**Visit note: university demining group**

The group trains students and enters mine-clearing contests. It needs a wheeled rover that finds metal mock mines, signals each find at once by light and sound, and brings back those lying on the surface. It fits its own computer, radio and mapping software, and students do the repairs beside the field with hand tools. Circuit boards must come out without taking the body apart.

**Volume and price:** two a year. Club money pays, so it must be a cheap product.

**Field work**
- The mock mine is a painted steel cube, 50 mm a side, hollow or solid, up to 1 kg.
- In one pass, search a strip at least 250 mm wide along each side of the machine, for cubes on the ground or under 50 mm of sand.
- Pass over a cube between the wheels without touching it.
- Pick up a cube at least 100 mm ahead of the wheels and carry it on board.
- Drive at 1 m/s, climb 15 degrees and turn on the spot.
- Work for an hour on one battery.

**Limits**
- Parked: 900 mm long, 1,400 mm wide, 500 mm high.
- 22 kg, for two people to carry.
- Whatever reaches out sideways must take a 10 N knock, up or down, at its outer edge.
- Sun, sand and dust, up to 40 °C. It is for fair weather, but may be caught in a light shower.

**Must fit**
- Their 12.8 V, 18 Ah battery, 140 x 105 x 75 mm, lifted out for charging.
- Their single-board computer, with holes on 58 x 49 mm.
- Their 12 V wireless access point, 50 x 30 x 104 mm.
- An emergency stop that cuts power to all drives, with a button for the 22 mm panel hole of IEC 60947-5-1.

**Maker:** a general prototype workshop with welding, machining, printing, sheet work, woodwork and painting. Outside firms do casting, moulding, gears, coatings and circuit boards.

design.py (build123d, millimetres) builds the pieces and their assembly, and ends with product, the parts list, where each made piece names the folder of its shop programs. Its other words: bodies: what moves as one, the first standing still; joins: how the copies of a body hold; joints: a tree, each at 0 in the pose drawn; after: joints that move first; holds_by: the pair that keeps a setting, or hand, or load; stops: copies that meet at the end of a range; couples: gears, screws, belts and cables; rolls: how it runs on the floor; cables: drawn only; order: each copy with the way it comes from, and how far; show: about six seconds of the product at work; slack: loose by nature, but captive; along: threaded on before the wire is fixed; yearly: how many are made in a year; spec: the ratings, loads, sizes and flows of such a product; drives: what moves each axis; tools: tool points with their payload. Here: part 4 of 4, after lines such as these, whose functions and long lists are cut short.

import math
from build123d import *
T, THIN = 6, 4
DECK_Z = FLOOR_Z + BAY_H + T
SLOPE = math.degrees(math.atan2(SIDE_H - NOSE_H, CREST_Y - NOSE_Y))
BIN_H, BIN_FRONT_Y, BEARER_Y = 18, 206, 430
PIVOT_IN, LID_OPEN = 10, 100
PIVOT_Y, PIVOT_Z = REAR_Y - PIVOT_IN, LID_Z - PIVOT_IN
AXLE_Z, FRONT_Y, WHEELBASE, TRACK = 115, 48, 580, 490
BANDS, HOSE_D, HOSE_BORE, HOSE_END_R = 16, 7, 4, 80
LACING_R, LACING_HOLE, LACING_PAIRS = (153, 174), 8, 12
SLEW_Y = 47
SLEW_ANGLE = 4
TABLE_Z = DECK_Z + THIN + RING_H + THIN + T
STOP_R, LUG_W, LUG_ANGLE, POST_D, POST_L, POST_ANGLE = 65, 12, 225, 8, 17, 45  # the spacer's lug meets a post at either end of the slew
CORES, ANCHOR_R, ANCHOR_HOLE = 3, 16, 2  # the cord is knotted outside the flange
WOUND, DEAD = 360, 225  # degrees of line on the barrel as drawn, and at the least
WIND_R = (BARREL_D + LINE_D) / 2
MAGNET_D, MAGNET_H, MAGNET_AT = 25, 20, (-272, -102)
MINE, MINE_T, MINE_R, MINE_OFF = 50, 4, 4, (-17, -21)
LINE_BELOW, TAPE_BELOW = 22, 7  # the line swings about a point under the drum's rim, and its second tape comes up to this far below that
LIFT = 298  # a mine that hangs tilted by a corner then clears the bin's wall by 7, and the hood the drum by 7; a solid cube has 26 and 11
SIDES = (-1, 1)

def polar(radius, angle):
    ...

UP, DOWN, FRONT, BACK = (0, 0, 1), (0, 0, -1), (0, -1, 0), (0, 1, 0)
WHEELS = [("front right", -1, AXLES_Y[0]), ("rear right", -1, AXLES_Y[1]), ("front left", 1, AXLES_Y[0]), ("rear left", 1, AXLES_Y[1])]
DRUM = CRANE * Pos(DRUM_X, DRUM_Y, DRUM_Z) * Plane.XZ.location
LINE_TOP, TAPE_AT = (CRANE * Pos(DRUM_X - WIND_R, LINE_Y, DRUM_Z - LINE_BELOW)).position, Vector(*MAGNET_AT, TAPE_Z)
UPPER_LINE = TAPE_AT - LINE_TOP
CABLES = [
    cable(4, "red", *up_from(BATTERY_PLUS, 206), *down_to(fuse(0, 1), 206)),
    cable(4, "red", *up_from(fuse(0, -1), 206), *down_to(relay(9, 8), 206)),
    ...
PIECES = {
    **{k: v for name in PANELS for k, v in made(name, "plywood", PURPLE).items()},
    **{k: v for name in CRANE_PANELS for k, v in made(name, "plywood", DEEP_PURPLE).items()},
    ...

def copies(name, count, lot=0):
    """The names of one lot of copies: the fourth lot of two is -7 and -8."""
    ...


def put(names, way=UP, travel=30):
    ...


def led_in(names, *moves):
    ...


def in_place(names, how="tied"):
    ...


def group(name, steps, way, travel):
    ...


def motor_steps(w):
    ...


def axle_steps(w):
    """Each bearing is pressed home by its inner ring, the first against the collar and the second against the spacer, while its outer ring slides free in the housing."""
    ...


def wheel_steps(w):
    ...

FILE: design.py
def arm_steps(k):
    out, inward, n = (SIDES[k], 0, 0), (-SIDES[k], 0, 0), k + 1
    steps = [put(f"Disc arm-{n}"), put(copies("Arm nut", 2, k)), put(f"Arm brace-{n}"), put(f"Brace foot screw-{n}"), put(f"Brace foot nut-{n}", DOWN)]
    return [put(f"Brace wall nut-{n}", inward, 12), *group(f"arm {n}", steps, out, 90), put(copies("Arm washer", 2, k), DOWN), put(copies("Arm screw", 2, k), DOWN), put(f"Brace wall screw-{n}", out)]


def tray_steps(k, boards):
    posts = lambda name: [copy for lot in range(k, k + len(boards)) for copy in copies(name, 4, lot)]
    inertial = [put("Inertial unit-1"), put(copies("Inertial unit screw", 2), DOWN), put(copies("Inertial unit nut", 2))] if k == 1 else []
    steps = [put(f"Board tray-{k + 1}"), *inertial, put(posts("Standoff")), put(posts("Tray standoff screw"), DOWN), put(boards), put(posts("Board screw"))]
    return [*group(f"tray {k + 1}", steps, DOWN, 45), put(copies("Tray screw", 4, k), DOWN)]


def disc_steps(k):
    n = k + 1
    steps = [put(f"Coil disc-{n}"), in_place(f"Search coil-{n}", "wound"), in_place(copies("Coil tie", LACING_PAIRS // 2, k)), put(f"Coil plug-{n}", DOWN)]
    return [put(f"Disc pad-{n}"), *group(f"coil {n}", steps, UP, 20), in_place([f"Bar tie-{n}", *copies("Vee tie", 2, k)])]


JIB_FRONT = (*polar(1, SLEW_ANGLE - 90), 0)
JIB_BACK = (*polar(1, SLEW_ANGLE + 90), 0)
CRANE_FRAME = [
    put("Front crane plate-1"), put(copies("Long web", 3) + copies("Short web", 2), JIB_BACK), put("Cable saddle-2", JIB_BACK, 40), put("Rear crane plate-1", JIB_BACK), put("Mast grommet-1", JIB_BACK),
    put(copies("Crane screw", 6), JIB_FRONT, 55), put(copies("Crane nut", 6), JIB_BACK), put(["Winch servo-1", "Winch spline-1"], JIB_FRONT, 50),
    put(copies("Servo sleeve", 4)[::2], DOWN), put(copies("Servo sleeve", 4)[1::2]), put(copies("Servo screw", 4), JIB_FRONT, 60), put(copies("Servo nut", 4), JIB_BACK),
    *[put(name, JIB_FRONT, 35) for name in ("Winch horn-1", "Horn screw-1", "Inner flange-1", *copies("Drum core", CORES), "Drum flange-1", copies("Drum washer", 4), copies("Drum screw", 4))],
    put(["Slip ring-1", "Slip ring shaft-1"], JIB_FRONT), put("Slip ring sleeve-1", JIB_FRONT),
    put("Jib strip-1"), put("Outrigger-1"), in_place(["Jib tie-1", "Strip tie-1"]), put("Crane plug-1", (*polar(1, SLEW_ANGLE), 0), 10), in_place(["Drum wrap-1", "Mast wrap-1"], "wound"), in_place(["Wrap tie-1", "Sleeve tie-1"]),
]
CRANE_STEPS = [put("Turntable-1"), put("Slew spacer-1", DOWN), put("Limit magnet-1", DOWN), *group("frame", CRANE_FRAME, UP, 20), in_place(copies("Stay", 2))]
BACK_STEPS = [
    put("Back wall-1"), put(["Converter-1", "Brake resistor-1", "Siren-1"], FRONT), put(copies("Wall unit screw", 4) + copies("Siren screw", 2), BACK),
    put(copies("Wall unit nut", 4) + copies("Siren nut", 2), FRONT), put("Cord grommet-1", BACK),
    put("Stop button-1", BACK, 50), put("Stop nut-1", FRONT, 45), put(["T-slot nut-22", "T-slot nut-24"], FRONT),
]
REAR_STEPS = [
    put("Rear face-1"), put(copies("Fan", 2), FRONT), put(copies("Fan guard", 2), FRONT), *[put([f"Filter {part}-{n}" for part in ("frame", "mat", "grille")], BACK) for n in (1, 2)],
    put(copies("Fan screw", 8), BACK, 35), put(copies("Fan nut", 8), FRONT),
]
DECK_STEPS = [
    put("Deck-1"), put(copies("Unit nut", 3), DOWN), put(copies("Deck grommet", 2)), put(["Slew motor-1", "Slew shaft-1"], DOWN), put("Slew angle sensor-1", DOWN),
    put(copies("Slew motor washer", 4)), put(copies("Slew motor screw", 4)), *group("slew hub", [put("Slew hub-1"), put("Drive pin-1")], UP, 30), put("Slew hub screw-1", (*polar(-1, SLEW_ANGLE), 0)),
    put("Slew base-1"), put(["Outer race-1", "Inner race-1"]), put(["Stop post-1", *copies("Limit sensor", 2)]),
    put([*copies("Race washer", 4), "Post washer-1"], DOWN), put([*copies("Race screw", 4), "Post screw-1"], DOWN),
    put(copies("Gusset", 2) + ["Bearer-1"]), led_in("Bin floor-1", (0, 70, 0), (0, 0, 30)),
    put("Bulkhead-1"), put(["T-slot nut-21", "T-slot nut-23", "Lid catch-1", "Cable saddle-1"], BACK), put(copies("Radio spacer", 2), FRONT), put("Radio-1"), put(copies("Radio screw", 2), BACK),
    put(copies("Standoff", 4, 4) + copies("Computer standoff", 4)), put(copies("Standoff screw", 4) + copies("Computer standoff screw", 4), DOWN),
    put(["Controller board-1", "Computer-1"]), put(copies("Board screw", 4, 4) + copies("Computer screw", 4)),
    put(["Fuse-1", "Stop relay-1"]), put(copies("Unit screw", 3)),
    *group("back wall", BACK_STEPS, UP, 60), put(copies("Side wall", 2), UP, 130), *[put(copies("T-slot nut", 2, 8 + k), (side, 0, 0)) for k, side in enumerate(SIDES)],
    put(copies("T-slot screw", 8, 2), DOWN), put("Slope-1", (0, *polar(1, SLOPE + 90))), in_place(copies("Corner tie", 2)),
]
LID_STEPS = [
    put("Lid-1"), put(copies("Lid ear", 2) + copies("Cable saddle", 2, 1) + ["Lid strike-1"], DOWN),
    put(["Beacon base-1", "Beacon dome-1", "Beacon lamp-1"]), put(copies("Beacon screw", 3), DOWN), put("Switch plate-1"), put("Main switch-1", DOWN), put("Switch nut-1"),
]
ORDER = [
    put("Floor-1"), put(copies("Tray nut", 12) + copies("Motor plug", 2) + ["Driver plug-1", "Motor fuse-1"]), put(copies("Unit nut", 5)[3:], DOWN), put(copies("Unit screw", 5)[3:]),
    *[step for w in range(4) for step in motor_steps(w)],
    put(copies("Rib", 2)), put(copies("Chassis wall", 2), UP, 100), *[put(copies("T-slot nut", 4, k) + copies("T-slot nut", 4, k + 2), (side, 0, 0)) for k, side in enumerate(SIDES)],
    put(copies("T-slot screw", 8), DOWN), *[step for w in range(4) for step in axle_steps(w)], put("Front face-1", FRONT), *group("rear face", REAR_STEPS, BACK, 35), in_place(copies("Nose tie", 3)),
    *arm_steps(0), *arm_steps(1), *group("deck", DECK_STEPS, UP, 60), put(copies("T-slot screw", 8, 1)), put(copies("Wheel sensor", 2)),
    *group("crane", CRANE_STEPS, UP, 30), put(copies("Turntable washer", 4)), put(copies("Turntable screw", 4)), in_place(["Deck wrap-1", "Wall wrap-1"], "wound"),
    *[step for k, boards in enumerate((["Detector board-1"], ["Detector board-2"], copies("Wheel driver", 2))) for step in tray_steps(k, boards)],
    put("Battery-1", UP, 220), in_place(copies("Battery strap", 2), "threaded"),
    *group("lid", LID_STEPS, UP, 40), *[step for k, side in enumerate(SIDES) for step in (put(f"Pivot nut-{k + 1}", BACK, 15), put(f"Pivot screw-{k + 1}", (side, 0, 0)))],
    *[step for w in range(4) for step in wheel_steps(w)], *disc_steps(0), *disc_steps(1),
    *group("magnet", [put("Magnet-1"), put("Magnet hood-1"), put("Magnet screw-1", UP, 35)], FRONT, 40), in_place(copies("Line tape", 2), "wound"), put("Mock mine-1", FRONT, 40),
]


def wheel_body(w):
    ones = ("Drive shaft", "Coupling", "Axle", "Bearing spacer", "Axle clip", "Key", "Coupling key", "Wheel hub", "Hub cap", "Axle screw", "Wheel centre", "Tyre", "Outer tie ring", "Inner tie ring")
    lots = {**dict.fromkeys(ones, 1), "Bearing inner ring": 2, "Set screw": 2, "Wheel screw": 4, "Wheel washer": 4, "Tread band": BANDS, "Band tie": BANDS}
    return [copy for name, count in lots.items() for copy in copies(name, count, w)]


def all_of(**counts):
    return [copy for name, count in counts.items() for copy in copies(name.replace("_", " "), count)]


def joined(how, host, *guests):
    return [[guest, host, how] for guest in guests]


JOINS = [
    *joined("glue", "Floor-1", "Rib-1", "Rib-2", "Driver plug-1", *copies("Motor plug", 2)),
    *[join for wall in copies("Chassis wall", 2) for join in joined("glue", wall, "Front face-1", "Rear face-1")],
    *joined("glue", "Deck-1", "Gusset-1", "Gusset-2", "Bearer-1", *copies("Limit sensor", 2), *copies("Wheel sensor", 2)),
    *[join for gusset in copies("Gusset", 2) for join in joined("glue", gusset, "Slope-1", "Bin floor-1")], ["Bin floor-1", "Bearer-1", "glue"],
    *joined("glue", "Lid-1", "Lid ear-1", "Lid ear-2", "Switch plate-1"),
    *joined("glue", "Turntable-1", "Front crane plate-1", "Rear crane plate-1", "Slew spacer-1"), ["Limit magnet-1", "Slew spacer-1", "glue"], ["Outrigger-1", "Jib strip-1", "glue"],
    *joined("tie", "Front face-1", *copies("Nose tie", 3)), *joined("tie", "Back wall-1", *copies("Corner tie", 2)),
    *[["Jib tie-1", name, "tie"] for name in ("Outrigger-1", "Front crane plate-1")], *joined("tie", "Outrigger-1", "Strip tie-1", "Wrap tie-1"),
    ["Slip ring-1", "Drum flange-1", "glue"], ["Slip ring sleeve-1", "Slip ring shaft-1", "glue"], ["Sleeve tie-1", "Slip ring sleeve-1", "tie"], *joined("tie", "Drum wrap-1", "Sleeve tie-1", "Wrap tie-1"),
    *joined("tie", "Battery-1", *copies("Battery strap", 2)), *joined("glue", "Floor-1", *copies("Battery strap", 2)),
    *[[f"Encoder-{k}", f"Drive motor-{2 * k}", "glue"] for k in (1, 2)], ["Slew angle sensor-1", "Slew motor-1", "glue"],  # each reads a magnet on a rear shaft, which is left undrawn
    ["Drive pin-1", "Slew hub-1", "press"],
    ["Winch horn-1", "Winch spline-1", "press"],  # a 25-tooth spline under the horn screw, drawn smooth
    ["Magnet-1", "Mock mine-1", "magnet"],  # only while the magnet is on: the mine is let go in the bin
    ["Inner flange-1", "Drum core-1", "glue"], ["Lid catch-1", "Bulkhead-1", "glue"], *joined("glue", "Lid-1", "Lid strike-1", *copies("Cable saddle", 2, 1)),
    ["Cable saddle-1", "Bulkhead-1", "glue"], ["Cable saddle-2", "Long web-3", "glue"],
    *joined("press", "Floor-1", *copies("Tray nut", 12), *copies("Unit nut", 5)[3:]), *joined("press", "Deck-1", *copies("Unit nut", 3)),  # T-nuts are held by their prongs
    *[join for k in range(2) for join in (*joined("press", f"Disc arm-{k + 1}", *copies("Arm nut", 2, k)), [f"Brace wall nut-{k + 1}", f"Chassis wall-{k + 1}", "press"])],
    *[join for w in range(4) for join in joined("crimp", f"Motor mount-{w + 1}", *copies("Mount nut", 2, w), *copies("Flange nut", 4, w))],
    *[join for w in range(4) for join in (
        *joined("press", f"Axle-{w + 1}", *copies("Bearing inner ring", 2, w)),
        *joined("tie", f"Tyre-{w + 1}", *copies("Tread band", BANDS, w)),  # the ties that run through the bands pull them onto the tyre
        *[[tie, name, "tie"] for tie, band in zip(copies("Band tie", BANDS, w), copies("Tread band", BANDS, w)) for name in (band, f"Outer tie ring-{w + 1}", f"Inner tie ring-{w + 1}")])],
    *[join for k in range(2) for join in (
        [f"Disc pad-{k + 1}", f"Disc arm-{k + 1}", "glue"], *joined("glue", f"Coil disc-{k + 1}", f"Search coil-{k + 1}", f"Coil plug-{k + 1}"),
        *joined("tie", f"Coil disc-{k + 1}", *copies("Coil tie", LACING_PAIRS // 2, k)),
        *[[tie, f"{name}-{k + 1}", "tie"] for tie in (f"Bar tie-{k + 1}", *copies("Vee tie", 2, k)) for name in ("Coil disc", "Disc arm")])],
]
PER_DEGREE = math.radians(WIND_R)  # at full lift 3.3 turns lie on the barrel, in one layer 16.3 wide
PLUMB = UPPER_LINE.get_angle(Vector(DOWN))
RAISED = round((UPPER_LINE.length + UPPER_LINE.Z + LIFT) / PER_DEGREE)  # the drum winds in the line's slack, and the lift
LOWERED, IN_BIN = DEAD - WOUND, RAISED - round((LIFT - DECK_Z - BIN_H - T) / PER_DEGREE)
UPPER_SHARE = (UPPER_LINE.length - TAPE_BELOW) / RAISED  # of the line that a degree winds in, this much comes from above the second tape and the rest from under it
HOIST_SHARE = PER_DEGREE - UPPER_SHARE
LUG_CLEAR = math.degrees(math.asin((LUG_W + POST_D) / 2 / STOP_R))
SLEW_RANGE = [POST_ANGLE - LUG_ANGLE - SLEW_ANGLE + turn for turn in (LUG_CLEAR, 360 - LUG_CLEAR)]
PICK, OVER_BIN = 28 - SLEW_ANGLE, -100 - SLEW_ANGLE  # the controller hoists from the ground only where the plumb line, 266 from the slew's axis, clears both front tyres


def taking_up(part):
    """The jib has gone that part of its way to the pick, and the winch has wound in the slack that this leaves: the mine still drags on the ground."""
    fall = math.cos(math.radians(PLUMB * (1 - part)))
    return {"slew": PICK * part, "swing": PLUMB * part, "winch": (UPPER_LINE.length * fall + UPPER_LINE.Z + 3) / (UPPER_SHARE * fall + HOIST_SHARE)}


product = {
    "name": "Mine detection rover",
    "yearly": 2,
    "pieces": PIECES,
    "bodies": {
        "chassis": ["Floor-1"],
        **{name + " wheel": wheel_body(w) for w, (name, _, _) in enumerate(WHEELS)},
        "crane": all_of(Turntable=1, Slew_spacer=1, Inner_race=1, Slew_shaft=1, Slew_hub=1, Slew_hub_screw=1, Drive_pin=1, Turntable_screw=4, Turntable_washer=4, Limit_magnet=1,
                        Front_crane_plate=1, Rear_crane_plate=1, Long_web=3, Short_web=2, Crane_screw=6, Crane_nut=6, Stay=2, Winch_servo=1, Servo_sleeve=4, Servo_screw=4, Servo_nut=4,
                        Jib_strip=1, Outrigger=1, Jib_tie=1, Strip_tie=1, Wrap_tie=1, Sleeve_tie=1, Slip_ring_shaft=1, Slip_ring_sleeve=1, Drum_wrap=1, Mast_wrap=1, Crane_plug=1, Mast_grommet=1) + ["Cable saddle-2"],
        "drum": all_of(Winch_spline=1, Winch_horn=1, Horn_screw=1, Inner_flange=1, Drum_flange=1, Drum_core=CORES, Drum_screw=4, Drum_washer=4, Slip_ring=1),
        "line": ["Line tape-1"],
        "tape": ["Line tape-2"],
        "magnet": all_of(Magnet=1, Magnet_hood=1, Magnet_screw=1, Mock_mine=1),
        "lid": all_of(Lid=1, Lid_ear=2, Beacon_base=1, Beacon_dome=1, Beacon_lamp=1, Beacon_screw=3, Switch_plate=1, Main_switch=1, Switch_nut=1, Lid_strike=1) + copies("Cable saddle", 2, 1),
    },
    "joins": JOINS,
    "joints": [
        *[{"name": name + " wheel", "type": "hinge", "on": "chassis", "moves": name + " wheel", "at": [side * TRACK / 2, y, AXLE_Z], "axis": [1, 0, 0]} for name, side, y in WHEELS],
        {"name": "slew", "type": "hinge", "on": "chassis", "moves": "crane", "at": [0, SLEW_Y, TABLE_Z - T], "axis": UP, "range": SLEW_RANGE, "after": {"winch": RAISED, "swing": PLUMB}},
        {"name": "winch", "type": "hinge", "on": "crane", "moves": "drum", "at": tuple(DRUM.position), "axis": JIB_BACK, "range": [LOWERED, RAISED], "after": {"slew": PICK, "swing": PLUMB}},
        {"name": "swing", "type": "hinge", "on": "crane", "moves": "line", "at": tuple(LINE_TOP), "axis": tuple(UPPER_LINE.cross(Vector(DOWN)).normalized()), "slack": True},
        {"name": "upper line", "type": "slide", "on": "line", "moves": "tape", "at": tuple(TAPE_AT), "axis": tuple(-UPPER_LINE.normalized()),
         "range": [LOWERED * UPPER_SHARE, RAISED * UPPER_SHARE], "slack": True},
        {"name": "hoist", "type": "cord", "on": "tape", "moves": "magnet", "at": tuple(TAPE_AT), "range": [-RAISED * HOIST_SHARE, -LOWERED * HOIST_SHARE]},
        {"name": "lid", "type": "hinge", "on": "chassis", "moves": "lid", "at": [0, PIVOT_Y, PIVOT_Z], "axis": [-1, 0, 0], "range": [0, LID_OPEN], "holds_by": "hand"},  # shut, its magnetic catch holds it
    ],
    "stops": [
        *[{"joint": "slew", "at": end, "between": ["Slew spacer-1", "Stop post-1"]} for end in SLEW_RANGE],
        {"joint": "lid", "at": 0, "between": ["Lid-1", "Bulkhead-1"]}, {"joint": "lid", "at": LID_OPEN, "between": ["Lid-1", "Back wall-1"]},  # open, its cord takes the load
    ],
    "couples": [{"follows": "upper line", "drive": "winch", "ratio": UPPER_SHARE, "cable": True}, {"follows": "hoist", "drive": "winch", "ratio": -HOIST_SHARE, "drum": "Drum core-2"}],
    "rolls": {"along": FRONT, "wheels": [[name + " wheel", f"Tyre-{w + 1}", *copies("Tread band", BANDS, w)] for w, (name, _, _) in enumerate(WHEELS)]},
    "drives": [
        *[{"joint": name + " wheel", "by": [f"Drive motor-{w + 1}", f"Drive shaft-{w + 1}"], "rated": 5, "peak": 10, "speed": 600} for w, (name, _, _) in enumerate(WHEELS)],
        {"joint": "slew", "by": ["Slew motor-1", "Slew shaft-1"], "rated": 3, "peak": 7, "speed": 48},
        {"joint": "winch", "by": ["Winch servo-1", "Winch spline-1"], "rated": 0.6, "peak": 1.9, "speed": 300},
    ],
    "tools": [{"on": "Magnet-1", "at": [*MAGNET_AT, MINE], "payload_kg": 1}],  # loaded, it hangs plumb under the drum
    "cables": CABLES,
    "order": ORDER,
    "show": [
        {"light": True, "seconds": 0.5},
        *[{"move": taking_up(k / 4), "seconds": 0.3, "steady": True} for k in range(1, 5)],
        {"move": {"winch": RAISED}, "seconds": 2.6},
        {"move": {"slew": OVER_BIN}, "seconds": 3},
        {"move": {"winch": IN_BIN}, "seconds": 1.2},
        {"move": {"roll": 500}, "seconds": 1.5},
    ],
    "spec": {"grams": 19000, "volts": 12.8},
}
